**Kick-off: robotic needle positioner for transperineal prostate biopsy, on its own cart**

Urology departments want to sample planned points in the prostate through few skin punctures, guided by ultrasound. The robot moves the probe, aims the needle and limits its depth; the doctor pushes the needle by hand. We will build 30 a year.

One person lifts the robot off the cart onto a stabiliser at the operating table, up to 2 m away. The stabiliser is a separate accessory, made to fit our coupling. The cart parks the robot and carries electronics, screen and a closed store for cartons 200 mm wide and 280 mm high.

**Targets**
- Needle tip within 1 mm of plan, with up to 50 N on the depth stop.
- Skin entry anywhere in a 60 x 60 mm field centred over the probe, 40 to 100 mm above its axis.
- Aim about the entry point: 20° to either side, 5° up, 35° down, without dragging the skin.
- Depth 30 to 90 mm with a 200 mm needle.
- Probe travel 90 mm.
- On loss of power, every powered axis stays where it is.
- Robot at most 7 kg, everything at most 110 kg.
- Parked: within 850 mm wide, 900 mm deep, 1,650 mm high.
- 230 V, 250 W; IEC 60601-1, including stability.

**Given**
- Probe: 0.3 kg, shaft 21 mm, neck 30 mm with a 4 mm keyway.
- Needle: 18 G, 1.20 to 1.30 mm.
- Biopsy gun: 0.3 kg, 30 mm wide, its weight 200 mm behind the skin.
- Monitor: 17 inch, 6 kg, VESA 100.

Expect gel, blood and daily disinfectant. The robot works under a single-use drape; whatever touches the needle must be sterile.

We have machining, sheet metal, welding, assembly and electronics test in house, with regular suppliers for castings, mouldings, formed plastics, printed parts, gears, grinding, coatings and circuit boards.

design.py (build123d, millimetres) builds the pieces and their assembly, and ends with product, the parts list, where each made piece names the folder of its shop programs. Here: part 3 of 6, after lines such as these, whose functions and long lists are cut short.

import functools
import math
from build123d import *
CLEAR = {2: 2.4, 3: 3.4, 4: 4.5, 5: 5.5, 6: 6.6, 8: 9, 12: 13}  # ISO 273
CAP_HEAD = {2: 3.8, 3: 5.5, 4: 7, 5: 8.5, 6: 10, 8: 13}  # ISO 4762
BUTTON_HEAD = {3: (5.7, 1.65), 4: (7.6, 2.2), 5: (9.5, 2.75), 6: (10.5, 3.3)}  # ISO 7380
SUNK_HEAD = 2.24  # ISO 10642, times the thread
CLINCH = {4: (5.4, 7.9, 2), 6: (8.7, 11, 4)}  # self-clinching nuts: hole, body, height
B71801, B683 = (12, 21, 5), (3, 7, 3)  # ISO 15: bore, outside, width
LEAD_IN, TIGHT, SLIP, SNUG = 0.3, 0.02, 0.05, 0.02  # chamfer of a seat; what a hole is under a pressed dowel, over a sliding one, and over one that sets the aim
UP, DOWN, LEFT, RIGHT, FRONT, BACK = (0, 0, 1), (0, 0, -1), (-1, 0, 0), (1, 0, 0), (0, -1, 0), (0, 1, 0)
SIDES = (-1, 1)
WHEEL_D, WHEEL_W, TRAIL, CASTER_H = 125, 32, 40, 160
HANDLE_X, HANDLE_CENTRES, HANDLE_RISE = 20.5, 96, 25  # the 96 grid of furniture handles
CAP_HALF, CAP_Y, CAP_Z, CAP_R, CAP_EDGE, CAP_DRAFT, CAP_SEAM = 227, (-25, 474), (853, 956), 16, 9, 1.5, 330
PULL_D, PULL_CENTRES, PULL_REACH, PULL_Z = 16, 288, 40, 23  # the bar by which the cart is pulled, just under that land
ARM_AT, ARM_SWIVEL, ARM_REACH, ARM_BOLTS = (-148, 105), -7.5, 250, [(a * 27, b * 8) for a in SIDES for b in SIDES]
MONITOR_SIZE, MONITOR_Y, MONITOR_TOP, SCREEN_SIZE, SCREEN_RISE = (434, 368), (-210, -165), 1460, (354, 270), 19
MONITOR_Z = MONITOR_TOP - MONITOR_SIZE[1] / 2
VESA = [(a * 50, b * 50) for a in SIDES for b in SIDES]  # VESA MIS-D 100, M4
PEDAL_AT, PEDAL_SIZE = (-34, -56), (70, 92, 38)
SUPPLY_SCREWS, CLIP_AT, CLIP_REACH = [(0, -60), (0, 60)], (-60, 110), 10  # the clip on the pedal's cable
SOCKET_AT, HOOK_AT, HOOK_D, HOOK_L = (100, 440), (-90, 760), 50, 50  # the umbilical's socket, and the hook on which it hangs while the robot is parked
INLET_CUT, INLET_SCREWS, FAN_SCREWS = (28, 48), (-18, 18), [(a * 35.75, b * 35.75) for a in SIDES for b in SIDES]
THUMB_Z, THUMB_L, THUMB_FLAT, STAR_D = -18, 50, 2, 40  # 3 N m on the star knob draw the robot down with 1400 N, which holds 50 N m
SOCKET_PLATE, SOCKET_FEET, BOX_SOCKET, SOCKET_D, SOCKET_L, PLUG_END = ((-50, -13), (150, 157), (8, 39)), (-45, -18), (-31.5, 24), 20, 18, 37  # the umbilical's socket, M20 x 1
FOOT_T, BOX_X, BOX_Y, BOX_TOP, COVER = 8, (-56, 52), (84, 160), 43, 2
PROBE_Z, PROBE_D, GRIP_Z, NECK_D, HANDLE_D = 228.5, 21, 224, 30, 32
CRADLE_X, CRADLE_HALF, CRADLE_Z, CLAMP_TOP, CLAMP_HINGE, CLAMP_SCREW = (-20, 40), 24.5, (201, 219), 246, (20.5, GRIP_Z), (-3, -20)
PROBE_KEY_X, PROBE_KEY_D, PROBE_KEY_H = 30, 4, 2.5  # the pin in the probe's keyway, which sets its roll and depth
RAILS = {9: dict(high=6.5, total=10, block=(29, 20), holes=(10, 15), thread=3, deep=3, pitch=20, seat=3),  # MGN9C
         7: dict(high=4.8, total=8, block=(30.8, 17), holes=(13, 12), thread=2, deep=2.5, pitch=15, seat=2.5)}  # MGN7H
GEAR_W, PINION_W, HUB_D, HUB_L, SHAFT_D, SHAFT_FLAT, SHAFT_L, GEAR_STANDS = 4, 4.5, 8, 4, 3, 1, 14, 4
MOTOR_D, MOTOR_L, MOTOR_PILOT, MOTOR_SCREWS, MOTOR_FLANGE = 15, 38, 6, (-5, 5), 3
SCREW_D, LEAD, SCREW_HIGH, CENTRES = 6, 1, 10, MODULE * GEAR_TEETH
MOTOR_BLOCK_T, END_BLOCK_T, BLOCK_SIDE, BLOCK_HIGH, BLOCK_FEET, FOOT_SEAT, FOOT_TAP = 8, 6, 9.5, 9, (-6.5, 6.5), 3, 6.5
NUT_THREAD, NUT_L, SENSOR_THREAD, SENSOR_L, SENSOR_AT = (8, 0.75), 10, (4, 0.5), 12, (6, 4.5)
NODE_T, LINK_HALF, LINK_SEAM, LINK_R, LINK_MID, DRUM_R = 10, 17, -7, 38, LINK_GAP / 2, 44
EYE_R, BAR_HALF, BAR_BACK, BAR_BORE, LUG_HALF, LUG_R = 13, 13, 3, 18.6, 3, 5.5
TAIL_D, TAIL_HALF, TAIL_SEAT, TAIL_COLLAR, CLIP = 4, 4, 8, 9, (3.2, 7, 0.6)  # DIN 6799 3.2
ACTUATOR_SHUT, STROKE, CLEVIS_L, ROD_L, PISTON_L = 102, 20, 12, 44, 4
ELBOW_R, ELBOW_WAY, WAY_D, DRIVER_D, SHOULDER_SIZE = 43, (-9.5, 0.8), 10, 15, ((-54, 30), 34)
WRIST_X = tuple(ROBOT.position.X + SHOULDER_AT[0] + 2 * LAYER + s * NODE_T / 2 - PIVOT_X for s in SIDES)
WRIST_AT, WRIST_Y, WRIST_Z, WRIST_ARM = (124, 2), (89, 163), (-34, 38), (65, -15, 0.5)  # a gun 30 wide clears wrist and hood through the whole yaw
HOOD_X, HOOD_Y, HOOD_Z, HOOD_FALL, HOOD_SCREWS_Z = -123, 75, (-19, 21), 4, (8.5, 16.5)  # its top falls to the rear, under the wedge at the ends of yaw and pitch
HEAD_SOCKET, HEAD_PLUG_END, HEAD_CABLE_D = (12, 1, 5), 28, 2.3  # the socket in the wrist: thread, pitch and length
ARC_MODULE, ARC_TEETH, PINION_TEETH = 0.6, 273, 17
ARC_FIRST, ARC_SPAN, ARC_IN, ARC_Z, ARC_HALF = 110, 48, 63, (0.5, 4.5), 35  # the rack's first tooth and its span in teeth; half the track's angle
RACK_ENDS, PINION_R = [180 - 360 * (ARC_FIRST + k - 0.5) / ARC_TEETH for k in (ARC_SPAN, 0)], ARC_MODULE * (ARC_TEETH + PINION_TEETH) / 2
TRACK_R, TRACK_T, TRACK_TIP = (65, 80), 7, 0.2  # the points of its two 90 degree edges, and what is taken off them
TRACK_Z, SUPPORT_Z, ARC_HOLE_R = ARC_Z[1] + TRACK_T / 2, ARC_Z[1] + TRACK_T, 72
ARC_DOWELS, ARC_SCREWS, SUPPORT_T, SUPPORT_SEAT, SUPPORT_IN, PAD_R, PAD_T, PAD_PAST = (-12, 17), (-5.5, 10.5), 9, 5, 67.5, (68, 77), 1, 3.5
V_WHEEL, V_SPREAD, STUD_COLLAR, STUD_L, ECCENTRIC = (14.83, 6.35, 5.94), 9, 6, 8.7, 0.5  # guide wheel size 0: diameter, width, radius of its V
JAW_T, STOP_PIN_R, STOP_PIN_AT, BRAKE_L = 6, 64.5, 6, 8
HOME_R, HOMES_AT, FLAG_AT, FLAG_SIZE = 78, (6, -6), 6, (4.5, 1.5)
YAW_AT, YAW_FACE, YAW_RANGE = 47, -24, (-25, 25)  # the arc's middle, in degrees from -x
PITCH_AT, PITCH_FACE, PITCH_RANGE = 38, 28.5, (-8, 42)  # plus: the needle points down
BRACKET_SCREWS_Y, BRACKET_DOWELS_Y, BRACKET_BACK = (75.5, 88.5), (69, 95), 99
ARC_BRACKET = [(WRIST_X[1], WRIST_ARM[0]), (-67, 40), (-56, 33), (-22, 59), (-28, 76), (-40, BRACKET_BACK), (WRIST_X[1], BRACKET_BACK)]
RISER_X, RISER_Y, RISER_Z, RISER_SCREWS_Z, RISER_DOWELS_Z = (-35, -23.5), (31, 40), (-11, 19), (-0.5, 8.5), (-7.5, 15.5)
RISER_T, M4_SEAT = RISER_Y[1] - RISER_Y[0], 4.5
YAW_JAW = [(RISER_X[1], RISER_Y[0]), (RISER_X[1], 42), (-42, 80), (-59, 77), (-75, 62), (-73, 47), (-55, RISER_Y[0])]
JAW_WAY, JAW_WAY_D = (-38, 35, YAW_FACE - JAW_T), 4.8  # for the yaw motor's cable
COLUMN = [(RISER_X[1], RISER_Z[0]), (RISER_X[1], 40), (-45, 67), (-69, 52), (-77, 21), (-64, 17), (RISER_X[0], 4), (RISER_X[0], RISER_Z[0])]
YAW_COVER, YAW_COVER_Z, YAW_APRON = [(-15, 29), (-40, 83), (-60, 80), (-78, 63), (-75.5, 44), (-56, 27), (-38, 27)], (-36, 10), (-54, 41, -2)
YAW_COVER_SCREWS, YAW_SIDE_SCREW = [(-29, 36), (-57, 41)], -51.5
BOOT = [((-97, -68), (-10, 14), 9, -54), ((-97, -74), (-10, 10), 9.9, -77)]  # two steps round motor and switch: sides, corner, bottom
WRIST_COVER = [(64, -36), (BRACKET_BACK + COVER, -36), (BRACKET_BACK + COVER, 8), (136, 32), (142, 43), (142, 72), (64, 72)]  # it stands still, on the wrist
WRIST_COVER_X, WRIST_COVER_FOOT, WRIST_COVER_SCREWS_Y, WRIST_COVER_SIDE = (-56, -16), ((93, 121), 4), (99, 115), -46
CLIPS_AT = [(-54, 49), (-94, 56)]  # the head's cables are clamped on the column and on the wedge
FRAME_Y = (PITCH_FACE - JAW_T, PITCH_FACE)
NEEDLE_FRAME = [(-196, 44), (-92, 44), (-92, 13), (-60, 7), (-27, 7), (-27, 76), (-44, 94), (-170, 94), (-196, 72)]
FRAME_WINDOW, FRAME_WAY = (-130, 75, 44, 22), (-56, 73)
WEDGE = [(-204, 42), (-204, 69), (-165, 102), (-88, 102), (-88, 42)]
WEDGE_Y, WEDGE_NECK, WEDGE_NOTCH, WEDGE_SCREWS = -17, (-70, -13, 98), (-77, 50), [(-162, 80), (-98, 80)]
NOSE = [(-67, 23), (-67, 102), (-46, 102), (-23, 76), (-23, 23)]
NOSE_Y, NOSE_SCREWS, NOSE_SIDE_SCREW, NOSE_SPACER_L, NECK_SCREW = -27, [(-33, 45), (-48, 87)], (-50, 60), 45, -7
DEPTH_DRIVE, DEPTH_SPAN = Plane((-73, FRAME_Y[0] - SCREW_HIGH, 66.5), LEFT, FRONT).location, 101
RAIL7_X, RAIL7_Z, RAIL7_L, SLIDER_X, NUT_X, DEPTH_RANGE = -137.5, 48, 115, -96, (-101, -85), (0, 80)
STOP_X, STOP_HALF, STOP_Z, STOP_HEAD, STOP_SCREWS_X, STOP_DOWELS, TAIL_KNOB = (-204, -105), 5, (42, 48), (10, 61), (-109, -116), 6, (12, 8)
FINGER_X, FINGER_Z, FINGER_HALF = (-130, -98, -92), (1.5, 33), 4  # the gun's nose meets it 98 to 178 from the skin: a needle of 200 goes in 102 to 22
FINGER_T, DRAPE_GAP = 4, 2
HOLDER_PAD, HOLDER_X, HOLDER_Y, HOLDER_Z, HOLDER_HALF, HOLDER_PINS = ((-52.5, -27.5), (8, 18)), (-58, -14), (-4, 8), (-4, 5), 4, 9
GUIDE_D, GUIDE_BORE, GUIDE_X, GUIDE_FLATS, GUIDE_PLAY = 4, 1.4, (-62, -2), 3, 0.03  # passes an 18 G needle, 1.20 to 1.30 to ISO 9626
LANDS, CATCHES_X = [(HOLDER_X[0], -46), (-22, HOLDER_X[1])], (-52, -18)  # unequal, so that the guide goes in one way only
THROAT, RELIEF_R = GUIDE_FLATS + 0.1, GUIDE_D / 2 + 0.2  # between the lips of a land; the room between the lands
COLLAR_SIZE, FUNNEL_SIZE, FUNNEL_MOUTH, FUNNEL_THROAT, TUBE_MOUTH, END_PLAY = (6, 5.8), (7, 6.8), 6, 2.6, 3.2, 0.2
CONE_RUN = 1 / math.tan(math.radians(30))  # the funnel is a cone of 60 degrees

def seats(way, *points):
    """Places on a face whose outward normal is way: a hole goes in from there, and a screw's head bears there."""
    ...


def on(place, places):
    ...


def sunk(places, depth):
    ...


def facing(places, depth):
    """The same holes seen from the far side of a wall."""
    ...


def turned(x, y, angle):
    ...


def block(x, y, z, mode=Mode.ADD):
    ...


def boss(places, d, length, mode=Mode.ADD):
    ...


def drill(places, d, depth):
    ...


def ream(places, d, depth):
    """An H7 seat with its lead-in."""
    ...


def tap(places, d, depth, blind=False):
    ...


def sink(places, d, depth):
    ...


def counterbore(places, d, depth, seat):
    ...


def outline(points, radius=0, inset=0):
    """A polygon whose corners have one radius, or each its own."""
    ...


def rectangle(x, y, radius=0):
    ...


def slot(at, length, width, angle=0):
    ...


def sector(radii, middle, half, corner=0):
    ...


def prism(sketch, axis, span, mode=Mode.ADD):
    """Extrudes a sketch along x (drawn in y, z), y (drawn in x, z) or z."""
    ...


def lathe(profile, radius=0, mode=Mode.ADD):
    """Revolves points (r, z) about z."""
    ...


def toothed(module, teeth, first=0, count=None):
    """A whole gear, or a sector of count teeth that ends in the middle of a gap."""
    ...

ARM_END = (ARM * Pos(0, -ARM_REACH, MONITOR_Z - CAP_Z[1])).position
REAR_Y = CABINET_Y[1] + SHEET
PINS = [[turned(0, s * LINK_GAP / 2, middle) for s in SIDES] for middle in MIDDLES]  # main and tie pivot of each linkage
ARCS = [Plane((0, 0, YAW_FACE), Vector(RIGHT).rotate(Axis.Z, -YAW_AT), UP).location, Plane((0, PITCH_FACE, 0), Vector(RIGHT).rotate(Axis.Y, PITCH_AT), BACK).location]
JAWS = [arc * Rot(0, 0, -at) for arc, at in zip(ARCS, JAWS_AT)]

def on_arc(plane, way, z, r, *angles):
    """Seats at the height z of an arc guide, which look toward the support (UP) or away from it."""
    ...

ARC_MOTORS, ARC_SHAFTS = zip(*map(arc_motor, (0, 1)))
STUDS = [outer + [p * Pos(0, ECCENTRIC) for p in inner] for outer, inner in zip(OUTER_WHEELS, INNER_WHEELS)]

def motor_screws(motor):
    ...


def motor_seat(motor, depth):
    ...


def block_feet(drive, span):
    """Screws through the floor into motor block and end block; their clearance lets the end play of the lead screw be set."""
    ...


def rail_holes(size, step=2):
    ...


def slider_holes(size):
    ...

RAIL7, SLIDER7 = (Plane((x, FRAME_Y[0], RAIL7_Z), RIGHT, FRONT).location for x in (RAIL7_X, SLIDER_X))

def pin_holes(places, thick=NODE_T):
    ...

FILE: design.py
# ================================================================ head
ARC_SEATS = [on_arc(arc, UP, SUPPORT_Z + SUPPORT_SEAT, ARC_HOLE_R, *ARC_SCREWS) for arc in ARCS]
ARC_HOMES = [on_arc(jaw, DOWN, 0, HOME_R, at) for jaw, at in zip(JAWS, HOMES_AT)]
STOP_PINS = [on_arc(jaw, DOWN, -JAW_T, STOP_PIN_R, STOP_PIN_AT) for jaw in JAWS]
BRACKET_Z = (YAW_FACE + SUPPORT_Z + PAD_T, YAW_FACE + SUPPORT_Z + SUPPORT_T)
BRACKET_SCREWS, BRACKET_DOWELS = (seats(LEFT, *[(WRIST_X[0], y, sum(BRACKET_Z) / 2) for y in row]) for row in (BRACKET_SCREWS_Y, BRACKET_DOWELS_Y))
RISER_SCREWS, RISER_DOWELS = (seats(FRONT, *[(sum(RISER_X) / 2, RISER_Y[0], z) for z in row]) for row in (RISER_SCREWS_Z, RISER_DOWELS_Z))
HOOD_SEATS = seats(FRONT, *[(sum(WRIST_X) / 2, HOOD_Y, z) for z in HOOD_SCREWS_Z])
YAW_FLOOR_SEATS = seats(DOWN, *[(x, y, YAW_COVER_Z[0]) for x, y in YAW_COVER_SCREWS])
YAW_SIDE_L = RISER_Y[0] - YAW_COVER[-1][1]
YAW_SIDE_SEAT = seats(FRONT, (YAW_SIDE_SCREW, YAW_COVER[-1][1], YAW_FACE - JAW_T / 2 - 0.8))
WRIST_FOOT_SEATS = seats(UP, *[(sum(WRIST_X) / 2, y, WRIST_Z[1] + WRIST_COVER_FOOT[1]) for y in WRIST_COVER_SCREWS_Y])
WRIST_SIDE_SEAT = seats(BACK, (WRIST_COVER_SIDE, BRACKET_BACK + COVER, sum(BRACKET_Z) / 2))
HEAD_SOCKET_SEAT = seats(RIGHT, (WRIST_X[1], *WRIST_AT))
HEAD_CLIPS = [Plane((x, y, z), DOWN, BACK).location for (x, z), y in zip(CLIPS_AT, (PITCH_FACE + SUPPORT_Z + SUPPORT_T, PITCH_FACE + COVER))]
HEAD_CLIP_SEATS = [clip * Pos(0, CLIP_REACH) for clip in HEAD_CLIPS]


def arc_seat(k):
    """The pad on which a support carries its arc, with the holes for two dowels and two screws."""
    first, last = ARC_DOWELS
    extrude(ARCS[k] * Pos(0, 0, SUPPORT_Z) * sector(PAD_R, (first + last) / 2, (last - first) / 2 + PAD_PAST, 1), amount=PAD_T, dir=ARCS[k].z_axis.direction)
    ream(on_arc(ARCS[k], DOWN, SUPPORT_Z, ARC_HOLE_R, *ARC_DOWELS), 4 + SNUG, SUPPORT_T)
    counterbore(sunk(ARC_SEATS[k], SUPPORT_SEAT - SUPPORT_T), 4, SUPPORT_T, SUPPORT_T - SUPPORT_SEAT)


def carriage_holes(k):
    """What a carriage takes: four wheel studs, the motor, the pin that ends the range, and the home switch."""
    ream(STUDS[k], 4 + SNUG, JAW_T)
    motor_seat(ARC_MOTORS[k], JAW_T - MOTOR_FLANGE)
    ream(STOP_PINS[k], 3 - TIGHT, JAW_T)
    drill(facing(ARC_HOMES[k], 0), SENSOR_THREAD[0], JAW_T)  # M4 x 0.5


def make_wrist_plate():
    (y0, y1), (z0, z1), (tip, low, high) = WRIST_Y, WRIST_Z, WRIST_ARM
    with BuildPart() as p:
        prism(outline([(tip, low), (y0, low), (y0 + 12, z0), (y1, z0), (y1, z1), (y0, z1), (y0, high), (tip, high)], (2, 10, 10, 33, 33, 3, 3.5, 2)), "x", WRIST_X)
        counterbore(BRACKET_SCREWS, 4, NODE_T, M4_SEAT)
        ream(facing(BRACKET_DOWELS, NODE_T), 4 - TIGHT, NODE_T)
        pin_holes(seats(LEFT, *[(WRIST_X[0], WRIST_AT[0] + y, WRIST_AT[1] + z) for z, y in PINS[1]]))
        drill(HEAD_SOCKET_SEAT, HEAD_SOCKET[0], NODE_T)  # M12 x 1
        tap(sunk(WRIST_FOOT_SEATS, WRIST_COVER_FOOT[1]), 3, 7, blind=True)
        tap(sunk(HOOD_SEATS, y0 - HOOD_Y), 3, 7, blind=True)
    return p.part


def make_arc_bracket():
    with BuildPart() as p:
        prism(outline(ARC_BRACKET, (0, 2, 0, 0, 2, 2, 0)), "z", BRACKET_Z)
        boss([Pos(0, 0, BRACKET_Z[0])], 2 * SUPPORT_IN, SUPPORT_T, Mode.SUBTRACT)
        arc_seat(0)
        tap(sunk(BRACKET_SCREWS, NODE_T), 4, 8, blind=True)
        ream(sunk(BRACKET_DOWELS, NODE_T), 4 + SNUG, 7)
        tap(sunk(WRIST_SIDE_SEAT, COVER), 3, 9, blind=True)
    return p.part


def make_wrist_hood():
    x1 = WRIST_X[1]
    plan = [(HOOD_X, HOOD_Y), (x1, HOOD_Y), (x1, HOOD_Y + COVER), (HOOD_X + COVER, HOOD_Y + COVER), (HOOD_X + COVER, HOOD_Y + 22), (HOOD_X, HOOD_Y + 22)]
    with BuildPart() as p:
        prism(outline(plan, (5, 0, 0, 3, 0, 0)), "z", HOOD_Z)
        block(WRIST_X, (HOOD_Y + 1, WRIST_Y[0]), (HOOD_SCREWS_Z[0] - 5, HOOD_Z[1]))
        block((WRIST_X[0] - 0.5, x1), (HOOD_Y, WRIST_Y[0]), (HOOD_Z[0], WRIST_ARM[2] + 0.5), Mode.SUBTRACT)
        prism(outline([(WRIST_X[0], HOOD_Z[1]), (HOOD_X, HOOD_Z[1]), (HOOD_X, HOOD_Z[1] - HOOD_FALL)]), "y", (HOOD_Y, HOOD_Y + 22), Mode.SUBTRACT)
        sink(HOOD_SEATS, 3, WRIST_Y[0] - HOOD_Y)
    return p.part


def make_arc():
    stop = (YAW_RANGE[1] - YAW_RANGE[0]) / 2 + 2  # the ends of this notch meet the carriage's pin just past the range
    (wide, deep), start = FLAG_SIZE, RACK_ENDS[0] - 4
    with BuildPart() as p:
        prism(toothed(ARC_MODULE, ARC_TEETH, ARC_FIRST, ARC_SPAN), "z", ARC_Z)
        prism(sector((ARC_IN - 5, STOP_PIN_R + 2.2), STOP_PIN_AT, stop, 2.2), "z", ARC_Z, Mode.SUBTRACT)
        prism(sector((HOME_R - wide / 2, HOME_R + wide / 2), (start + FLAG_AT) / 2, (FLAG_AT - start) / 2, 2.2), "z", (ARC_Z[0], ARC_Z[0] + deep), Mode.SUBTRACT)
        tap(on_arc(Pos(), UP, ARC_Z[1], ARC_HOLE_R, *ARC_SCREWS), 4, ARC_Z[1] - ARC_Z[0])
        ream(on_arc(Pos(), UP, ARC_Z[1], ARC_HOLE_R, *ARC_DOWELS), 4 - TIGHT, ARC_Z[1] - ARC_Z[0])
    return p.part


def track_edge(side):
    """The inner (-1) or outer edge of the track, as points (r, z) from the rack's side up."""
    point = TRACK_R[side > 0]
    return [(point - side * abs(z), TRACK_Z + z) for z in (-TRACK_T / 2, -TRACK_TIP, TRACK_TIP, TRACK_T / 2)]


def make_arc_track():
    with BuildPart() as p:
        revolve(Plane.XZ.rotated((0, 0, 180 - ARC_HALF)) * outline(track_edge(1) + track_edge(-1)[::-1]), Axis.Z, 2 * ARC_HALF)
        drill(on_arc(Pos(), UP, SUPPORT_Z, ARC_HOLE_R, *ARC_SCREWS), CLEAR[4], TRACK_T)
        ream(on_arc(Pos(), DOWN, ARC_Z[1], ARC_HOLE_R, *ARC_DOWELS), 4 + SNUG, TRACK_T)
    return p.part


def make_yaw_jaw():  # the plate that runs on the yaw arc, with the riser that carries the pitch
    with BuildPart() as p:
        prism(outline(YAW_JAW, (1, 3, 4, 8, 8, 6, 1)), "z", (YAW_FACE - JAW_T, YAW_FACE))
        prism(rectangle(RISER_X, RISER_Y, 1), "z", (YAW_FACE, RISER_Z[1]))
        carriage_holes(0)
        drill(seats(DOWN, JAW_WAY), JAW_WAY_D, JAW_T)
        counterbore(RISER_SCREWS, 4, RISER_T, M4_SEAT)
        ream(RISER_DOWELS, 3 - TIGHT, RISER_T)
        floor = sunk(YAW_FLOOR_SEATS, YAW_FACE - JAW_T - YAW_COVER_Z[0])
        tap(floor[:1], 3, JAW_T + 1, blind=True)
        tap(floor[1:], 3, JAW_T)
        tap(sunk(YAW_SIDE_SEAT, YAW_SIDE_L), 2, 5, blind=True)
    return p.part


def make_yaw_carriage():  # the column that carries the pitch arc
    y = (PITCH_FACE + SUPPORT_Z + PAD_T, PITCH_FACE + SUPPORT_Z + SUPPORT_T)
    with BuildPart() as p:
        prism(outline(COLUMN, (1, 10, 6, 10, 3, 3, 6, 1)), "y", y)
        prism(rectangle(RISER_X, RISER_Z, 1), "y", (RISER_Y[1], y[0]))
        arc_seat(1)
        tap(sunk(RISER_SCREWS, RISER_T), 4, y[1] - RISER_Y[1])
        ream(sunk(RISER_DOWELS, RISER_T), 3 + SNUG, y[1] - RISER_Y[1])
        tap(HEAD_CLIP_SEATS[:1], 4, SUPPORT_T)
    return p.part


def boot(inset):
    for x, y, corner, bottom in BOOT:
        plan = rectangle((x[0] + inset, x[1] - inset), (y[0] + inset, y[1] - inset), corner - inset)
        extrude(JAWS[0] * Pos(0, 0, bottom + inset - YAW_FACE) * plan, amount=YAW_COVER_Z[0] + COVER - bottom - inset, dir=UP, mode=Mode.SUBTRACT if inset else Mode.ADD)


def make_yaw_cover():  # a cup under the jaw, with an apron toward the needle
    (floor, top), (rear, back, low), near, rounds = YAW_COVER_Z, YAW_APRON, YAW_COVER[-1][1], (3, 5, 10, 10, 8, 3, 20)
    with BuildPart() as p:
        prism(outline(YAW_COVER, rounds), "z", YAW_COVER_Z)
        fillet(p.faces().sort_by(Axis.Z)[0].edges(), 1.5)
        prism(outline(YAW_COVER, rounds, COVER), "z", (floor + COVER, top), Mode.SUBTRACT)
        prism(outline([(rear, 0), (rear, back), (0, back), (0, 100), (-100, 100), (-100, 0)]), "z", (YAW_FACE, top), Mode.SUBTRACT)  # the arc passes
        block((rear, -20), (near, RISER_Y[0] + 1), (low, top), Mode.SUBTRACT)  # and the needle frame
        prism(rectangle((-38, -22), (-22, low + 5), 3), "y", (near, RISER_Y[0] + 1), Mode.SUBTRACT)
        boot(0)
        fillet(p.faces().sort_by(Axis.Z)[0].edges(), 1.5)
        boot(COVER)
        boss(facing(YAW_FLOOR_SEATS, 1), 8, YAW_FACE - JAW_T - floor - 1)
        boss(facing(YAW_SIDE_SEAT, 1), 5, YAW_SIDE_L - 1)
        sink(YAW_FLOOR_SEATS, 3, YAW_FACE - JAW_T - floor)
        sink(YAW_SIDE_SEAT, 2, YAW_SIDE_L)
    return p.part


def make_wrist_cover():  # over the yaw arc and the loop of the head's cables
    (x0, x1), (near, floor), (foot, thick), top = WRIST_COVER_X, WRIST_COVER[0], WRIST_COVER_FOOT, WRIST_COVER[-1][1]
    rounds, low = (0, 0, 12, 8, 5, 6, 3), WRIST_Z[1]
    with BuildPart() as p:
        prism(outline(WRIST_COVER, rounds), "x", WRIST_COVER_X)
        fillet([e for e in p.faces().sort_by(Axis.X)[-1].edges() if e.center().Z > floor + 1], 1.5)
        prism(outline(WRIST_COVER, rounds, COVER), "x", (x0 + COVER, x1 - COVER), Mode.SUBTRACT)
        with BuildSketch(Plane.YZ.offset(x0)):  # its rear is open below the foot
            add(outline(WRIST_COVER, rounds, COVER))
            add(rectangle((0, 150), (floor, low)), mode=Mode.INTERSECT)
        extrude(amount=COVER, mode=Mode.SUBTRACT)
        block(WRIST_COVER_X, (near, BRACKET_BACK), (floor, YAW_FACE + SUPPORT_Z + 0.5), Mode.SUBTRACT)  # the carriage swings under it
        prism(outline([(x1 - COVER, near), (x1 - COVER, near + 3), (x0, near + 22), (x0, near)]), "z", (floor, top), Mode.SUBTRACT)  # and beside it
        prism(rectangle((x0 - 5, -31), (WRIST_AT[0] - 5, WRIST_AT[0] + 5), 4), "z", (12, 34), Mode.SUBTRACT)  # for the cables
        block((WRIST_X[0], x0 + 1), foot, (low, low + thick))
        prism(outline([(WRIST_X[0], low + 1), (x0 + 1, low + 1), (x0 + 1, top - 12), (WRIST_X[0], low + thick)]), "y", (sum(foot) / 2 - 1.5, sum(foot) / 2 + 1.5))
        sink(WRIST_FOOT_SEATS, 3, thick)
        sink(WRIST_SIDE_SEAT, 3, COVER)
    return p.part


HOLDER_SEAT = seats(FRONT, (sum(HOLDER_PAD[0]) / 2, FRAME_Y[0], sum(HOLDER_PAD[1]) / 2))
HOLDER_DOWELS = [Pos(s * HOLDER_PINS, 0, 0) * HOLDER_SEAT[0] for s in SIDES]

def make_needle_frame():
    back = lambda points: seats(BACK, *[(x, FRAME_Y[1], z) for x, z in points])
    x, z, long, high = FRAME_WINDOW
    with BuildPart() as p:
        prism(outline(NEEDLE_FRAME, (1, 5.5, 4, 6, 2, 6, 6, 6, 1)), "y", FRAME_Y)
        prism(rectangle((x - long / 2, x + long / 2), (z - high / 2, z + high / 2), 6), "y", FRAME_Y, Mode.SUBTRACT)
        carriage_holes(1)
        tap(back([*WEDGE_SCREWS, NOSE_SIDE_SCREW]), 3, JAW_T)
        tap(sunk(HEAD_CLIP_SEATS[1:], COVER), 4, JAW_T)
        sink(facing(HOLDER_SEAT, JAW_T), 4, JAW_T)
        ream(HOLDER_DOWELS, 3 - TIGHT, JAW_T)
        counterbore(block_feet(DEPTH_DRIVE, DEPTH_SPAN), 3, JAW_T, FOOT_SEAT)
        tap(on(RAIL7, rail_holes(7)), 2, JAW_T)
        drill(back(NOSE_SCREWS), CLEAR[3], JAW_T)
        drill(back([FRAME_WAY]), WAY_D, JAW_T)
    return p.part


DEPTH_NUT = seats(RIGHT, (NUT_X[1], DEPTH_DRIVE.position.Y, DEPTH_DRIVE.position.Z))
SLIDER_T, CORNER_RELIEF = 8, (3.2, 1)  # the relief's diameter, and how far its centre stands off the face that the home switch sees


def make_stop_carriage():
    (x0, x1), tail = NUT_X, STOP_SCREWS_X[1] - 4
    face, low, (_, y, z) = FRAME_Y[0] - RAILS[7]["total"], STOP_Z[1], DEPTH_DRIVE.position
    nose, (bottom, top) = x1 + 3, (RAIL7_Z + s * RAILS[7]["block"][1] / 2 for s in SIDES)  # this part passes under the two blocks
    relief, off = CORNER_RELIEF
    plate = [(tail, bottom), (nose, bottom), (nose, top - 3), (x1, top), (x1, z + 6), (x0, z + 6), (x0, top + 1), (x0 - off, top + 1), (x0 - off, top), (tail, top)]
    with BuildPart() as p:
        prism(outline(plate, (0, 0, 0, 3.5)), "y", (face - SLIDER_T, face))
        block(NUT_X, (face, y + 6), (z - 5.2, z + 6))
        block((tail, STOP_X[1]), (-STOP_HALF, face - SLIDER_T), (low, top))
        drill(seats(BACK, (x0 - off, face, top + relief / 2)), relief, SLIDER_T)  # so that the corner clears the end block
        drill(DEPTH_NUT, NUT_THREAD[0], x1 - x0)  # M8 x 0.75
        drill(sunk(on(SLIDER7, slider_holes(7)), -SLIDER_T), CLEAR[2], SLIDER_T)
        tap(seats(DOWN, *[(x, 0, low) for x in STOP_SCREWS_X]), 3, top - low)
    return p.part


KNOB_SEAT = seats(LEFT, (STOP_X[0], 0, (STOP_Z[0] + STOP_HEAD[1]) / 2))
FINGER_DOWELS = [Pos(0, 0, s * STOP_DOWELS) * KNOB_SEAT[0] for s in SIDES]
BAR_SEATS = seats(DOWN, *[(x, 0, STOP_Z[0]) for x in STOP_SCREWS_X])


def make_stop_bar():
    (x0, x1), (z0, z1), (thick, high) = STOP_X, STOP_Z, STOP_HEAD
    with BuildPart() as p:
        prism(outline([(x0, z0), (x1, z0), (x1, z1), (x0 + thick, z1), (x0 + thick, high), (x0, high)], (0, 0, 0, 4.2, 1, 0)), "y", (-STOP_HALF, STOP_HALF))
        sink(BAR_SEATS, 3, z1 - z0)
        tap(KNOB_SEAT, 4, thick + 5)
        ream(FINGER_DOWELS[:1], 3 - TIGHT, 7)
        ream(FINGER_DOWELS[1:], 3 - TIGHT, thick)
    return p.part


def make_stop_finger():
    """A strip under the stop bar, from the plate at its tail to the finger; the gun's push presses its pad up against the bar."""
    (heel, face, front), (tip, low), (tail, pad), high = FINGER_X, FINGER_Z, STOP_X, STOP_HEAD[1]
    top = STOP_Z[0] - DRAPE_GAP
    side = [(tail - FINGER_T, high), (tail - FINGER_T, top - FINGER_T), (heel - 3, top - FINGER_T), (heel, low), (face, low), (face, tip), (front, tip), (front, top),
            (pad + 2, top), (pad, STOP_Z[0]), (pad - 14, STOP_Z[0]), (pad - 16, top), (tail, top), (tail, high)]
    with BuildPart() as p:
        prism(outline(side, (1, 2, 3.2, 2, 4, 0.5, 2, 2, 3.2, 0, 0, 3.2, 1.6, 0)), "y", (-FINGER_HALF, FINGER_HALF))
        drill(sunk(KNOB_SEAT, -FINGER_T), CLEAR[4], FINGER_T)
        ream(sunk(FINGER_DOWELS, -FINGER_T), 3 + SNUG, FINGER_T)
    return p.part


def tail_knob_profile():
    r, long = TAIL_KNOB[0] / 2, TAIL_KNOB[1]
    return [(0, -12), (1.5, -12), (2, -11.5), (2, -1.5), (1.5, -1.5), (1.5, 0), (r, 0), (r, long - 0.5), (r - 0.5, long), (0, long)]


def make_stop_knob():  # it clamps the stop finger to the bar
    with BuildPart() as p:
        lathe(tail_knob_profile())
    return p.part


def make_holder_spacer():  # the post round which the drape's cuff closes
    long = FRAME_Y[0] - HOLDER_HALF
    with BuildPart() as p:
        prism(rectangle(*HOLDER_PAD, 2), "y", (HOLDER_HALF, FRAME_Y[0]))
        tap(facing(HOLDER_SEAT, 0), 4, long)
        ream(facing(HOLDER_DOWELS, 0), 3 + SNUG, long)
    return p.part


def holder_blank():
    ((x0, x1), (_, top)), (rear, front), (low, high), face = HOLDER_PAD, HOLDER_X, HOLDER_Z, HOLDER_HALF - FRAME_Y[0]
    side = [(x0, top), (x0, high), (rear, high), (rear, low), (front, low), (front, high), (x1, high), (x1, top)]
    with BuildPart() as p:
        prism(outline(side, (2, 3.2, 1, 1, 1, 1, 3.2, 2)), "y", (-HOLDER_HALF, HOLDER_HALF))
        prism(rectangle(HOLDER_X, HOLDER_Z, 1), "y", HOLDER_Y)
        drill(facing(HOLDER_SEAT, face), CLEAR[4], 2 * HOLDER_HALF)
        ream(facing(HOLDER_DOWELS, face), 3 + SNUG, 2 * HOLDER_HALF)
        tap(seats(BACK, *[(x, HOLDER_Y[1], 0) for x in CATCHES_X]), 3, HOLDER_Y[1] - 1.5, blind=True)
    return p.part


def make_guide_holder():
    """The guide goes in from the side by its flats, and a quarter turn locks it behind the lips of the two lands."""
    with BuildPart() as p:
        add(holder_blank())
        drill(seats(RIGHT, (HOLDER_X[1], 0, 0)), GUIDE_D + GUIDE_PLAY, HOLDER_X[1] - HOLDER_X[0])
        block(HOLDER_X, (HOLDER_Y[0], 0), (-THROAT / 2, THROAT / 2), Mode.SUBTRACT)
        prism(rectangle((LANDS[0][1], LANDS[1][0]), (-RELIEF_R, RELIEF_R), 1.3), "y", (HOLDER_Y[0], RELIEF_R), Mode.SUBTRACT)
    return p.part


FLATS_X = [(LANDS[0][0] - END_PLAY, LANDS[0][1] + 1.5), (LANDS[1][0] - 1.5, LANDS[1][1] + END_PLAY)]


def make_guide_tube():
    (tail, tip), r, bore = GUIDE_X, GUIDE_D / 2, GUIDE_BORE / 2
    with BuildPart() as p:
        lathe([(TUBE_MOUTH / 2, tail), (r, tail), (r, tip), (bore, tip), (bore, tail + (TUBE_MOUTH / 2 - bore) * CONE_RUN)])
        for span in FLATS_X:
            for s in SIDES:
                block((-r, r), (s * GUIDE_FLATS / 2, s * r), span, Mode.SUBTRACT)
    return p.part


def collar_profile():
    (d, long), bore = COLLAR_SIZE, (GUIDE_D + SLIP) / 2
    return [(bore, 0), (d / 2, 0), (d / 2, long - 0.6), (d / 2 - 0.6, long), (bore, long)]


def make_guide_collar():
    with BuildPart() as p:
        lathe(collar_profile())
    return p.part


def funnel_profile():
    (d, long), bore, deep = FUNNEL_SIZE, (GUIDE_D + SLIP) / 2, HOLDER_X[0] - END_PLAY - GUIDE_X[0]
    return [(bore, 0), (d / 2, 0), (d / 2, long), (FUNNEL_MOUTH / 2, long), (FUNNEL_THROAT / 2, long - (FUNNEL_MOUTH - FUNNEL_THROAT) / 2 * CONE_RUN), (FUNNEL_THROAT / 2, deep), (bore, deep)]


def make_guide_funnel():  # the guide's rear collar, knurled for the fingers
    with BuildPart() as p:
        lathe(funnel_profile())
    return p.part


WEDGE_SEATS = seats(BACK, *[(x, FRAME_Y[1] + COVER, z) for x, z in WEDGE_SCREWS])
NECK_L = FRAME_Y[0] - SCREW_HIGH - BLOCK_HIGH - WEDGE_NECK[1]
NECK_SEAT = on(DEPTH_DRIVE, seats(UP, (MOTOR_BLOCK_T / 2, NECK_SCREW, BLOCK_HIGH + NECK_L)))
NOSE_SEAT = seats(FRONT, (NOSE_SIDE_SCREW[0], NOSE_Y, NOSE_SIDE_SCREW[1]))
NOSE_PAD = FRAME_Y[0] - NOSE_SPACER_L - NOSE_Y


def make_wedge_cover():
    (tail, low), (front, _), back = WEDGE[0], WEDGE[-1], FRAME_Y[1]
    neck_x, neck_y, neck_top = WEDGE_NECK
    rounds = (0, 5, 6, 3, 0)
    with BuildPart() as p:
        prism(outline(WEDGE, rounds), "y", (WEDGE_Y, back + COVER))
        fillet([e for e in p.edges() if not e.geom_type == GeomType.LINE or abs(e.tangent_at().Y) < 0.5 if e.center().Z > low + 1], 1.8)
        prism(rectangle((neck_y, back), (low, neck_top), (0, 0, 0, 3)), "x", (front - COVER, neck_x))
        prism(outline([(x, z if z > low else low - 5) for x, z in WEDGE], rounds, COVER), "y", (WEDGE_Y + COVER, back), Mode.SUBTRACT)
        block((front - COVER - 1, neck_x), (neck_y + COVER, back), (low, neck_top - COVER), Mode.SUBTRACT)
        block((tail + 1, front - 1), (WEDGE_Y + 1, -STOP_HALF - 2), (low, low + COVER))
        block((tail, tail + COVER + 1), (-STOP_HALF - 1, STOP_HALF + 1), (low, STOP_HEAD[1] + 1), Mode.SUBTRACT)  # the stop bar passes
        block((WEDGE_NOTCH[0], neck_x), (neck_y, neck_y + COVER), (low, WEDGE_NOTCH[1]), Mode.SUBTRACT)
        boss(facing(NECK_SEAT, 1), 6, NECK_L - 1)
        sink(NECK_SEAT, 2, NECK_L)
        sink(WEDGE_SEATS, 3, COVER)
        drill(HEAD_CLIP_SEATS[1:], CLEAR[4], COVER)
    return p.part


def make_nose_cover():
    (x0, low), rounds = NOSE[0], (0, 0, 10, 10, 0)
    with BuildPart() as p:
        prism(outline(NOSE, rounds), "y", (NOSE_Y, FRAME_Y[1]))
        fillet([e for e in p.faces().sort_by(Axis.Y)[0].edges() if e.center().X > x0 + 1 and e.center().Z > low + 1], 4)
        prism(outline([(x - 5 * (x == x0), z - 5 * (z == low)) for x, z in NOSE], rounds, COVER), "y", (NOSE_Y + COVER, FRAME_Y[1]), Mode.SUBTRACT)
        boss(seats(BACK, *[(x, NOSE_Y + 1, z) for x, z in NOSE_SCREWS]), 8, FRAME_Y[0] - NOSE_Y - 1)
        drill(seats(BACK, *[(x, FRAME_Y[0], z) for x, z in NOSE_SCREWS]), 2.4, 10)
        boss(facing(NOSE_SEAT, 1), 9, NOSE_PAD - 1)
        sink(NOSE_SEAT, 3, NOSE_PAD)
    return p.part


# ================================================================ bought parts, to their catalogue sizes
def turned_part(profile, radius=0, socket=None):
    with BuildPart() as p:
        lathe(profile, radius)
        if socket:
            with BuildSketch(Plane.XY.offset(socket[1])):
                RegularPolygon(socket[0] / 2, 6, major_radius=False)
            extrude(amount=-socket[2], mode=Mode.SUBTRACT)
    return p.part


def shank(d, length):
    return [(0, -length), (0.38 * d, -length), (d / 2, 0.12 * d - length)]


@functools.cache
def cap_screw(d, length):
    r = CAP_HEAD[d] / 2
    return turned_part([*shank(d, length), (d / 2, 0), (r, 0), (r, 0.9 * d), (0.9 * r, d), (0, d)], socket=(0.78 * d, d, 0.55 * d))


@functools.cache
def button_screw(d, length):
    r, h = BUTTON_HEAD[d][0] / 2, BUTTON_HEAD[d][1]
    return turned_part([*shank(d, length), (d / 2, 0), (r, 0), (r, 0.15 * h), (0.8 * r, 0.6 * h), (0.45 * r, h), (0, h)], socket=(0.62 * d, h, 0.65 * h))


@functools.cache
def sunk_screw(d, length):
    r = SUNK_HEAD * d / 2
    return turned_part([*shank(d, length), (d / 2, d / 2 - r), (r, 0), (0, 0)], socket=(0.62 * d, 0, 0.45 * d))


def low_screw(d, length, head):
    r = head / 2
    return turned_part([*shank(d, length), (d / 2, 0), (r, 0), (r, 1.2), (r - 0.3, 1.5), (0, 1.5)], socket=(0.5 * d, 1.5, 0.5 * d))


def set_screw(d, length):
    return turned_part([*shank(d, length), (d / 2, 0), (0, 0)], socket=(0.45 * d, 0, 0.5 * d))


def tapping_screw(d, length):
    return turned_part([(0, -length), (0.3, -length), (d / 2, 0.8 * d - length), (d / 2, 0), (0.95 * d, 0), (0.95 * d, 1.4), (0.62 * d, 2.4), (0, 2.4)])


def thumb_screw(d, length, head, high):
    return turned_part([*shank(d, length), (d / 2, 0), (head / 2, 0), (head / 2, high - 0.5), (head / 2 - 0.5, high), (0, high)])


def star_knob():
    """DIN 6336, on an M8 screw with a cone point."""
    with BuildPart() as p:
        with BuildSketch(Plane.XY.offset(13)) as star:
            Circle(STAR_D / 2)
            with PolarLocations(STAR_D / 2 + 3, 7):
                Circle(6.5, mode=Mode.SUBTRACT)
            fillet(star.vertices(), 2)
        extrude(amount=12)
        lathe([(0, -THUMB_L), (THUMB_FLAT / 2, -THUMB_L), (4, 4 - THUMB_FLAT / 2 - THUMB_L), (4, 0), (9, 0), (9, 13), (0, 13)])
    return p.part


@functools.cache
def dowel(d, length):
    r, c = d / 2, d / 10
    return turned_part([(0, 0), (r - c, 0), (r, c), (r, length - c), (r - c, length), (0, length)])


@functools.cache
def ring(bore, outside, thick):
    return turned_part([(bore / 2, 0), (outside / 2, 0), (outside / 2, thick), (bore / 2, thick)])


def inner_ring(bearing):
    return ring(bearing[0], bearing[0] + (bearing[1] - bearing[0]) * 0.325, bearing[2])


def outer_ring(bearing):
    return ring(bearing[0] + (bearing[1] - bearing[0]) * 0.35, bearing[1], bearing[2])


def contact_bearing(outer):
    (bore, outside, wide), play = B71801, 0.02 * outer
    rim, back = (7.9, outside / 2) if outer else (7.5, bore / 2)
    return turned_part([(rim, 0), (rim, 1.5 - play), (9.2 + play, 1.5 - play), (9.2 + play, 3.5 + play), (rim, 3.5 + play), (rim, wide), (back, wide), (back, 0)])


def nut(d, flats, high):
    with BuildPart() as p:
        with BuildSketch():
            RegularPolygon(flats / 2, 6, major_radius=False)
            Circle(d / 2, mode=Mode.SUBTRACT)
        extrude(amount=high)
    return p.part


def clinch_nut(d):
    hole, body, high = CLINCH[d]
    return turned_part([(d / 2, -0.9), (hole / 2, -0.9), (hole / 2, 0), (body / 2, 0), (body / 2, high), (d / 2, high)])


def cable_clip():
    with BuildPart() as p:
        boss(seats(RIGHT, (-5, 0, 3.7)), 7.4, 10)
        block((-5, 5), (0, CLIP_REACH + 5), (0, 2.4))
        drill(seats(RIGHT, (5, 0, 3.7)), 5, 10)
        drill(seats(UP, (0, CLIP_REACH, 2.4)), 4.3, 2.4)
    return p.part


def snap_bush(hole, wall, bore, lip=0.8):
    r = hole / 2 - 0.05
    return turned_part([(bore / 2, lip), (r + 1, lip), (r + 1, 0), (r, 0), (r, -wall - 0.05), (r + 0.4, -wall - 0.05), (r - 0.2, -wall - 1.2), (bore / 2, -wall - 1.2)])


def hole_plug(hole, wall):
    r = hole / 2 - 0.05
    return turned_part([(0, 0.8), (r + 1, 0.8), (r + 1, 0), (r, 0), (r, -wall - 0.02), (r + 0.4, -wall - 0.02), (r, -wall - 0.4), (r - 1, -wall - 0.4), (r - 1, 0), (0, 0)])


def umbilical_socket():
    r = SOCKET_D / 2
    return turned_part([(0, -SOCKET_L), (r - 1, -SOCKET_L), (r - 1, -12), (r, -12), (r, 0), (r + 2, 0), (r + 2, 2), (7.5, 2), (7.5, -2.9), (7.9, -2.9), (7.9, -4.1), (7.5, -4.1), (7.5, -10), (0, -10)])


def umbilical_plug():
    return turned_part([(0, -9.5), (7.45, -9.5), (7.45, -4), (7.8, -3.5), (7.45, -3), (7.45, 2), (10, 2), (10, 22), (8, 24), (6, PLUG_END), (0, PLUG_END)])


def head_socket():
    r, long = HEAD_SOCKET[0] / 2, HEAD_SOCKET[2]
    return turned_part([(0, -long), (r, -long), (r, 0), (r + 1.5, 0), (r + 1.5, 2), (r, 2), (r, 10), (4.5, 10), (4.5, 7.1), (4.9, 7.1), (4.9, 5.9), (4.5, 5.9), (4.5, 2), (0, 2)])


def head_plug():
    return turned_part([(0, 2.5), (4.45, 2.5), (4.45, 6), (4.8, 6.5), (4.45, 7), (4.45, 10), (6, 10), (6, 21), (4, HEAD_PLUG_END), (0, HEAD_PLUG_END)])


def cable_hook():
    r = HOOK_D / 2
    return turned_part([(3, 0), (r, 0), (r, HOOK_L), (r + 10, HOOK_L), (r + 10, HOOK_L + 4), (0, HOOK_L + 4), (0, 16), (3, 16)], (0, 0, 0, 1.5, 1.5, 0, 0, 0))


def hex_spacer(length):
    with BuildPart() as p:
        with BuildSketch():
            RegularPolygon(5.5 / 2, 6, major_radius=False)
        extrude(amount=length)
        boss([Pos(0, 0, -5)], 3, 5)
        drill([Pos(0, 0, length)], 3, 8)
    return p.part


def e_clip():
    with BuildPart() as p:
        add(ring(*CLIP))
        block((0, CLIP[1]), (-1.35, 1.35), (0, CLIP[2]), Mode.SUBTRACT)
    return p.part


def case(size, holes=(), d=4, deep=6):
    """An enclosed unit that stands on z = 0, with tapped holes in its underside."""
    with BuildPart() as p:
        prism(rectangle((-size[0] / 2, size[0] / 2), (-size[1] / 2, size[1] / 2), 3), "z", (0, size[2]))
        if holes:
            drill(seats(DOWN, *[(x, y, 0) for x, y in holes]), d, deep)
    return p.part


def caster_stem():
    return turned_part([(0, -20), (8, -20), (8, -8), (25, -8), (25, -2), (21, 0), (6, 0), (6, 30), (0, 30)])


def caster_fork(brake):
    axle, leg = WHEEL_D / 2 - CASTER_H, WHEEL_W / 2 + 5
    with BuildPart() as p:
        prism(outline([(28, -8), (-34, -8), (-TRAIL - 16, axle + 26), (-TRAIL - 16, axle - 22), (-TRAIL + 16, axle - 22), (-TRAIL + 34, axle + 34), (28, -36)], (4, 4, 60, 15, 17, 60, 20)), "x", (-leg, leg))
        block((3 - leg, leg - 3), (-80, 40), (-CASTER_H, -26), Mode.SUBTRACT)
        boss(seats(RIGHT, (-leg, -TRAIL, axle)), 12, 2 * leg)
        drill([Pos(0, 0, -8)], 16.1, 12)
        if brake:
            prism(outline([(-30, -10), (-108, -22), (-114, -42), (-106, -44), (-100, -30), (-30, -24)], 2), "x", (3 - leg, leg - 3))
    return p.part


def caster_tyre():
    r, w = WHEEL_D / 2, WHEEL_W / 2
    return turned_part([(42, -w), (r, -w), (r, w), (42, w)], (1, 8, 8, 1))


def caster_hub():
    w = WHEEL_W / 2
    return turned_part([(6.05, -w - 1.5), (30, -w - 1.5), (42, 1 - w), (42, w - 1), (30, w + 1.5), (6.05, w + 1.5)])


def door_handle():
    half = HANDLE_CENTRES / 2
    with BuildPart() as p:
        with BuildLine(Plane.XZ, mode=Mode.PRIVATE) as bow:
            ThreePointArc((-half - 9, 0), (0, HANDLE_RISE - 3), (half + 9, 0))
        path = bow.edge()
        loft([Plane(path @ t, BACK, path % t) * Face(Wire(Edge.make_ellipse(wide, 3))) for t, wide in ((0, 7), (0.12, 6.6), (0.3, 4.6), (0.5, 4), (0.7, 4.6), (0.88, 6.6), (1, 7))])
        boss([Pos(s * half, 0, 0) for s in SIDES], 8.4, 8)
        block((-80, 80), (-10, 10), (-10, 0), Mode.SUBTRACT)
        drill(seats(DOWN, *[(s * half, 0, 0) for s in SIDES]), 4, 6)
    return p.part


def pull_handle():
    half = PULL_CENTRES / 2
    with BuildPart() as p:
        with BuildLine(Plane.XZ, mode=Mode.PRIVATE) as bow:
            FilletPolyline((-half, 0), (-half, PULL_REACH), (half, PULL_REACH), (half, 0), radius=PULL_D)
        sweep(Pos(-half, 0) * Face(Wire.make_circle(PULL_D / 2)), bow.wire())
        drill(seats(DOWN, *[(s * half, 0, 0) for s in SIDES]), 6, 14)
    return p.part


def monitor_windows():
    w, h = SCREEN_SIZE
    return [rectangle((-w / 2, w / 2), (SCREEN_RISE - h / 2, SCREEN_RISE + h / 2)), rectangle((-30, 30), (162, 173), 1), outline([(-98, -157), (98, -157), (70, -131), (-70, -131)], 1)]


def monitor_case():
    (w, h), deep = MONITOR_SIZE, MONITOR_Y[1] - MONITOR_Y[0]
    with BuildPart() as p:
        prism(rectangle((-w / 2, w / 2), (-h / 2, h / 2), 18), "y", (0, 22))
        fillet(p.edges().filter_by(Plane.XZ), 7)
        with BuildSketch(Plane.XZ.offset(-22)):
            RectangleRounded(w - 40, h - 40, 40)
        extrude(amount=22 - deep, taper=45)
        for window in monitor_windows():
            prism(window, "y", (0, 3), Mode.SUBTRACT)
        drill(seats(BACK, *[(x, deep, z) for x, z in VESA]), 7, 8)
    return p.part


def monitor_glass(k):
    with BuildPart() as p:
        prism(monitor_windows()[k], "y", (0.5, 3))
    return p.part


def arm_post():
    with BuildPart() as p:
        lathe([(9, 0), (34, 0), (34, 6), (16, 6), (16, 16), (13, 16), (13, 46), (9, 46)])
        drill(seats(UP, *[(x, y, 6) for x, y in ARM_BOLTS]), CLEAR[6], 6)
    return p.part


ARM_KNEE, ARM_SLOPE = (-12, 46), 47


def along(s, t):
    """A point (y, z) of the monitor arm: s along its beam, t across it."""
    y, z = turned(t, s, 90 - ARM_SLOPE)
    return ARM_KNEE[0] + y, ARM_KNEE[1] + z


ARM_WAY = [(0, 0, 0), (0, 0, 58), (0, *along(70, 0)), (0, *along(270, 0)), (0, *along(310, -43))]  # its cable duct


def monitor_arm():
    end = (-ARM_REACH, MONITOR_Z - CAP_Z[1])
    with BuildPart() as p:
        prism(outline([(-22, 16), (24, 16), (22, 60), (0, 90), (-22, 56)], (2, 2, 40, 3, 2)), "x", (-16, 18))
        prism(outline([(-22, 18), (-22, 52), (-34, 52), (-34, 30)], 0), "x", (-14, 13))
        for x in ((-17, -10), (10, 19)):
            prism(outline([along(-6, -18), along(70, -18), along(70, 22), along(-6, 22)], 4), "x", x)
        prism(outline([along(0, -8), along(70, -8), along(70, 20), along(0, 20)]), "x", (-10, 10))
        prism(outline([along(50, -23), along(340, -23), along(340, 10), along(50, 10)], 3), "x", (-18, 20))
        prism(outline([along(34, 12), along(340, 12), along(340, 28), along(34, 28)], 3), "x", (-17, 19))
        prism(outline([along(50, 8), along(340, 8), along(340, 14), along(50, 14)]), "x", (-14, 16))
        tilt = Pos(0, *end) * Rot(0, 0, -ARM_SWIVEL)
        add(tilt * Box(30, 24, 50, mode=Mode.PRIVATE).moved(Pos(0, 2, -14)))
        boss([tilt * Pos(-26, 0, 0) * Rot(0, 90, 0)], 12, 52)
        drill(seats(DOWN, (0, 0, 16)), 26.1, 30)
        with BuildLine(mode=Mode.PRIVATE) as duct:
            FilletPolyline(*ARM_WAY, radius=18)
        sweep(Face(Wire.make_circle(7.5)), duct.wire(), mode=Mode.SUBTRACT)
    return p.part


def arm_head():
    back = MONITOR_Y[1] - ARM_END.Y
    with BuildPart() as p:
        prism(rectangle((-58, 58), (-58, 58), 8), "y", (back, back + 4))
        for x in ((-26, -15.1), (15.1, 26)):
            prism(rectangle((back + 4, 10), (-10, 10), (0, 9, 9, 0)), "x", x)
        drill(seats(RIGHT, (26, 0, 0)), 12.1, 52)
        drill(seats(BACK, *[(x, back + 4, z) for x, z in VESA]), CLEAR[4], 4)
    return p.part


def foot_pedal():
    w, long, high = PEDAL_SIZE
    with BuildPart() as p:
        prism(outline([(-long / 2, 0), (long / 2, 0), (long / 2, high), (-long / 2, high - 3)], (2, 2, 4, 3)), "x", (-w / 2, w / 2))
        fillet([e for e in p.edges() if abs(e.center().X) > w / 2 - 0.1], 1.5)
    return p.part


def mains_inlet():
    with BuildPart() as p:
        prism(rectangle((-23, 23), (-27, 27), 4), "z", (0, 3))
        prism(rectangle((0.2 - INLET_CUT[0] / 2, INLET_CUT[0] / 2 - 0.2), (0.2 - INLET_CUT[1] / 2, INLET_CUT[1] / 2 - 0.2), 2), "z", (-36, 0))
        prism(outline([(-12, -22), (12, -22), (12, -11), (7, -6), (-7, -6), (-12, -11)], 1), "z", (-14, 3), Mode.SUBTRACT)  # IEC 60320 C14
        block((-9, 9), (8, 20), (3, 6))
        drill(seats(UP, *[(x, 0, 3) for x in INLET_SCREWS]), 3.2, 3)
    return p.part


def fan():
    with BuildPart() as p:
        add(case((80, 80, 25), FAN_SCREWS, 4.3, 25))
        drill([Pos(0, 0, 25)], 76, 25)
        boss([Pos()], 32, 25)
        with PolarLocations(27, 7):
            Box(24, 3, 22, align=(Align.CENTER, Align.CENTER, Align.MIN))
    return p.part


def earth_lug():
    with BuildPart() as p:
        add(ring(4.3, 9, 0.8))
        block((3.5, 16), (-2, 2), (0, 0.8))
        block((8, 16), (-2, 2), (0, 4))
    return p.part


def gearmotor(long=MOTOR_L):
    with BuildPart() as p:
        r = MOTOR_D / 2
        lathe([(0, -long), (r - 0.5, -long), (r, 0.5 - long), (r, -18.4), (r - 0.3, -18), (r, -17.6), (r, 0), (MOTOR_PILOT / 2, 0), (MOTOR_PILOT / 2, 2), (1.52, 2), (1.52, -6), (0, -6)])
        drill(sunk(motor_screws(Pos()), MOTOR_FLANGE), 2, 4)
    return p.part


def motor_shaft():
    with BuildPart() as p:
        boss([Pos(0, 0, -6)], SHAFT_D - 0.01, SHAFT_L + 6)
        block((SHAFT_FLAT, 2), (-2, 2), (GEAR_STANDS, SHAFT_L), Mode.SUBTRACT)
    return p.part


def lead_screw(span):
    """Tr 6 x 1, its ends turned to order; z runs toward the gear."""
    journal, first, last = SHAFT_D / 2 - 0.005, MOTOR_FLANGE - MOTOR_BLOCK_T, MOTOR_FLANGE - MOTOR_BLOCK_T - span
    end = GEAR_STANDS + GEAR_W + HUB_L
    with BuildPart() as p:
        lathe([(0, last - B683[2]), (journal, last - B683[2]), (journal, last), (2, last), (2, last + 0.5), (SCREW_D / 2, last + 0.5), (SCREW_D / 2, first - 0.5), (2, first - 0.5), (2, first), (journal, first), (journal, end), (0, end)])
        block((SHAFT_FLAT, 2), (-2, 2), (GEAR_STANDS, end), Mode.SUBTRACT)
    return p.part


def lead_nut():
    r = SCREW_D / 2 + 0.03
    return turned_part([(r, -NUT_L), (NUT_THREAD[0] / 2, -NUT_L), (NUT_THREAD[0] / 2, 0), (5, 0), (5, 3), (r, 3)])


def rail_section(size, play=0):
    r, h = size / 2 + play, RAILS[size]["high"] + play
    half = [(r, -play), (r, h - 2.4), (r - 0.7, h - 1.7), (r, h - 1), (r, h)]
    return outline(half + [(-y, z) for y, z in half[::-1]])


def ball_rail(size, length):
    with BuildPart() as p:
        prism(rail_section(size), "x", (-length / 2, length / 2))
        high = RAILS[size]["high"]
        counterbore(sunk(rail_holes(size, 1), -high), RAILS[size]["thread"], high, high - RAILS[size]["seat"])
    return p.part


def rail_slider(size):
    long, wide = RAILS[size]["block"]
    with BuildPart() as p:
        block((-long / 2, long / 2), (-wide / 2, wide / 2), (1.5, RAILS[size]["total"]))
        prism(rail_section(size, 0.02), "x", (-long, long), Mode.SUBTRACT)
        drill(slider_holes(size), RAILS[size]["thread"], RAILS[size]["deep"])
    return p.part


def actuator_case():
    nose = ACTUATOR_SHUT - CLEVIS_L
    with BuildPart() as p:
        revolve(outline([(3, 0), (nose, 0), (nose, 7), (nose - 1, 8), (18, 8), (14, 3.5), (3, 3.5)]), Axis.X)
        boss([Pos(0, 0, -TAIL_HALF)], 10, 2 * TAIL_HALF)
        drill([Pos(0, 0, TAIL_HALF)], TAIL_D, 2 * TAIL_HALF)
        drill(seats(RIGHT, (nose, 0, 0)), 6.05, ROD_L)
        boss(seats(RIGHT, (nose - ROD_L, 0, 0)), 8.1, STROKE + PISTON_L, Mode.SUBTRACT)  # the ends of this room are the axis's hard stops
    return p.part


def actuator_rod():
    with BuildPart() as p:
        prism(rectangle((-CLEVIS_L, 5), (-5, 5), (0, 4.5, 4.5, 0)), "z", (-7, 7))
        block((-8, 5), (-5, 5), (-LUG_HALF - 0.2, LUG_HALF + 0.2), Mode.SUBTRACT)
        boss(seats(LEFT, (-CLEVIS_L, 0, 0)), 6, ROD_L)
        boss(seats(RIGHT, (-CLEVIS_L - ROD_L, 0, 0)), 8, PISTON_L)
        drill([Pos(0, 0, 7)], TAIL_D + 0.04, 14)
    return p.part


def v_wheel():
    (d, wide, apex), r = V_WHEEL, V_WHEEL[0] / 2
    half = [(r, r - apex), (r, r - apex + 0.2), (2 * r - apex + 0.2 - wide / 2, wide / 2), (STUD_COLLAR / 2 + 0.02, wide / 2), (STUD_COLLAR / 2 + 0.02, 1.98), (2.27, 1.98)]
    return turned_part([(x, TRACK_Z + z) for x, z in [(apex, 0), *half, *[(x, -z) for x, z in half[::-1]]]])


def wheel_stud(offset):
    """The shank of the eccentric stud stands off the wheel's axis: turning it sets the preload."""
    r, top = STUD_COLLAR / 2, TRACK_Z + V_WHEEL[1] / 2
    with BuildPart() as p:
        add(turned_part([(0, 0), (r, 0), (r, TRACK_Z - 2), (2.25, TRACK_Z - 2), (2.25, TRACK_Z + 2), (r, TRACK_Z + 2), (r, top), (0, top)], socket=(2, top, 2)))
        boss([Pos(0, offset, -STUD_L)], 4, STUD_L)
    return p.part


def ball_catch():
    with BuildPart() as p:
        lathe([(0, 0), (1, 0), (1.5, 0.5), (1.5, 6), (0, 6)])
        Sphere(0.75)
    return p.part


def probe_handle():
    return turned_part([(0, 0), (HANDLE_D / 2, 0), (HANDLE_D / 2, 123), (0, 123)], (0, 6, 0, 0))


def probe_shaft():
    with BuildPart() as p:
        lathe([(0, 0), (NECK_D / 2, 0), (NECK_D / 2, 63), (NECK_D / 2 - 3, 66), (0, 66)])
        boss([Pos(PROBE_Z - GRIP_Z - 0.01, 0, 50)], PROBE_D, 148)
        key = PROBE_KEY_X - CRADLE_X[0] + 1 - PROBE_KEY_D / 2
        prism(slot((0, key + 15), 30, PROBE_KEY_D + SNUG, 90), "x", (-NECK_D / 2, PROBE_KEY_H + 0.5 - NECK_D / 2), Mode.SUBTRACT)  # keyway
    return p.part


def probe_lens():
    return turned_part([(0, 0), (PROBE_D / 2, 0), (PROBE_D / 2, 38), (0, 38)], (0, 0, 9, 0))


# ================================================================ where each copy stands
def level(z, points, way=UP):
    return seats(way, *[(x, y, z) for x, y in points])


def around(at, points):
    return [(at[0] + x, at[1] + y) for x, y in points]


def outside(at):
    return Plane((at[0], REAR_Y, at[1]), LEFT, BACK).location
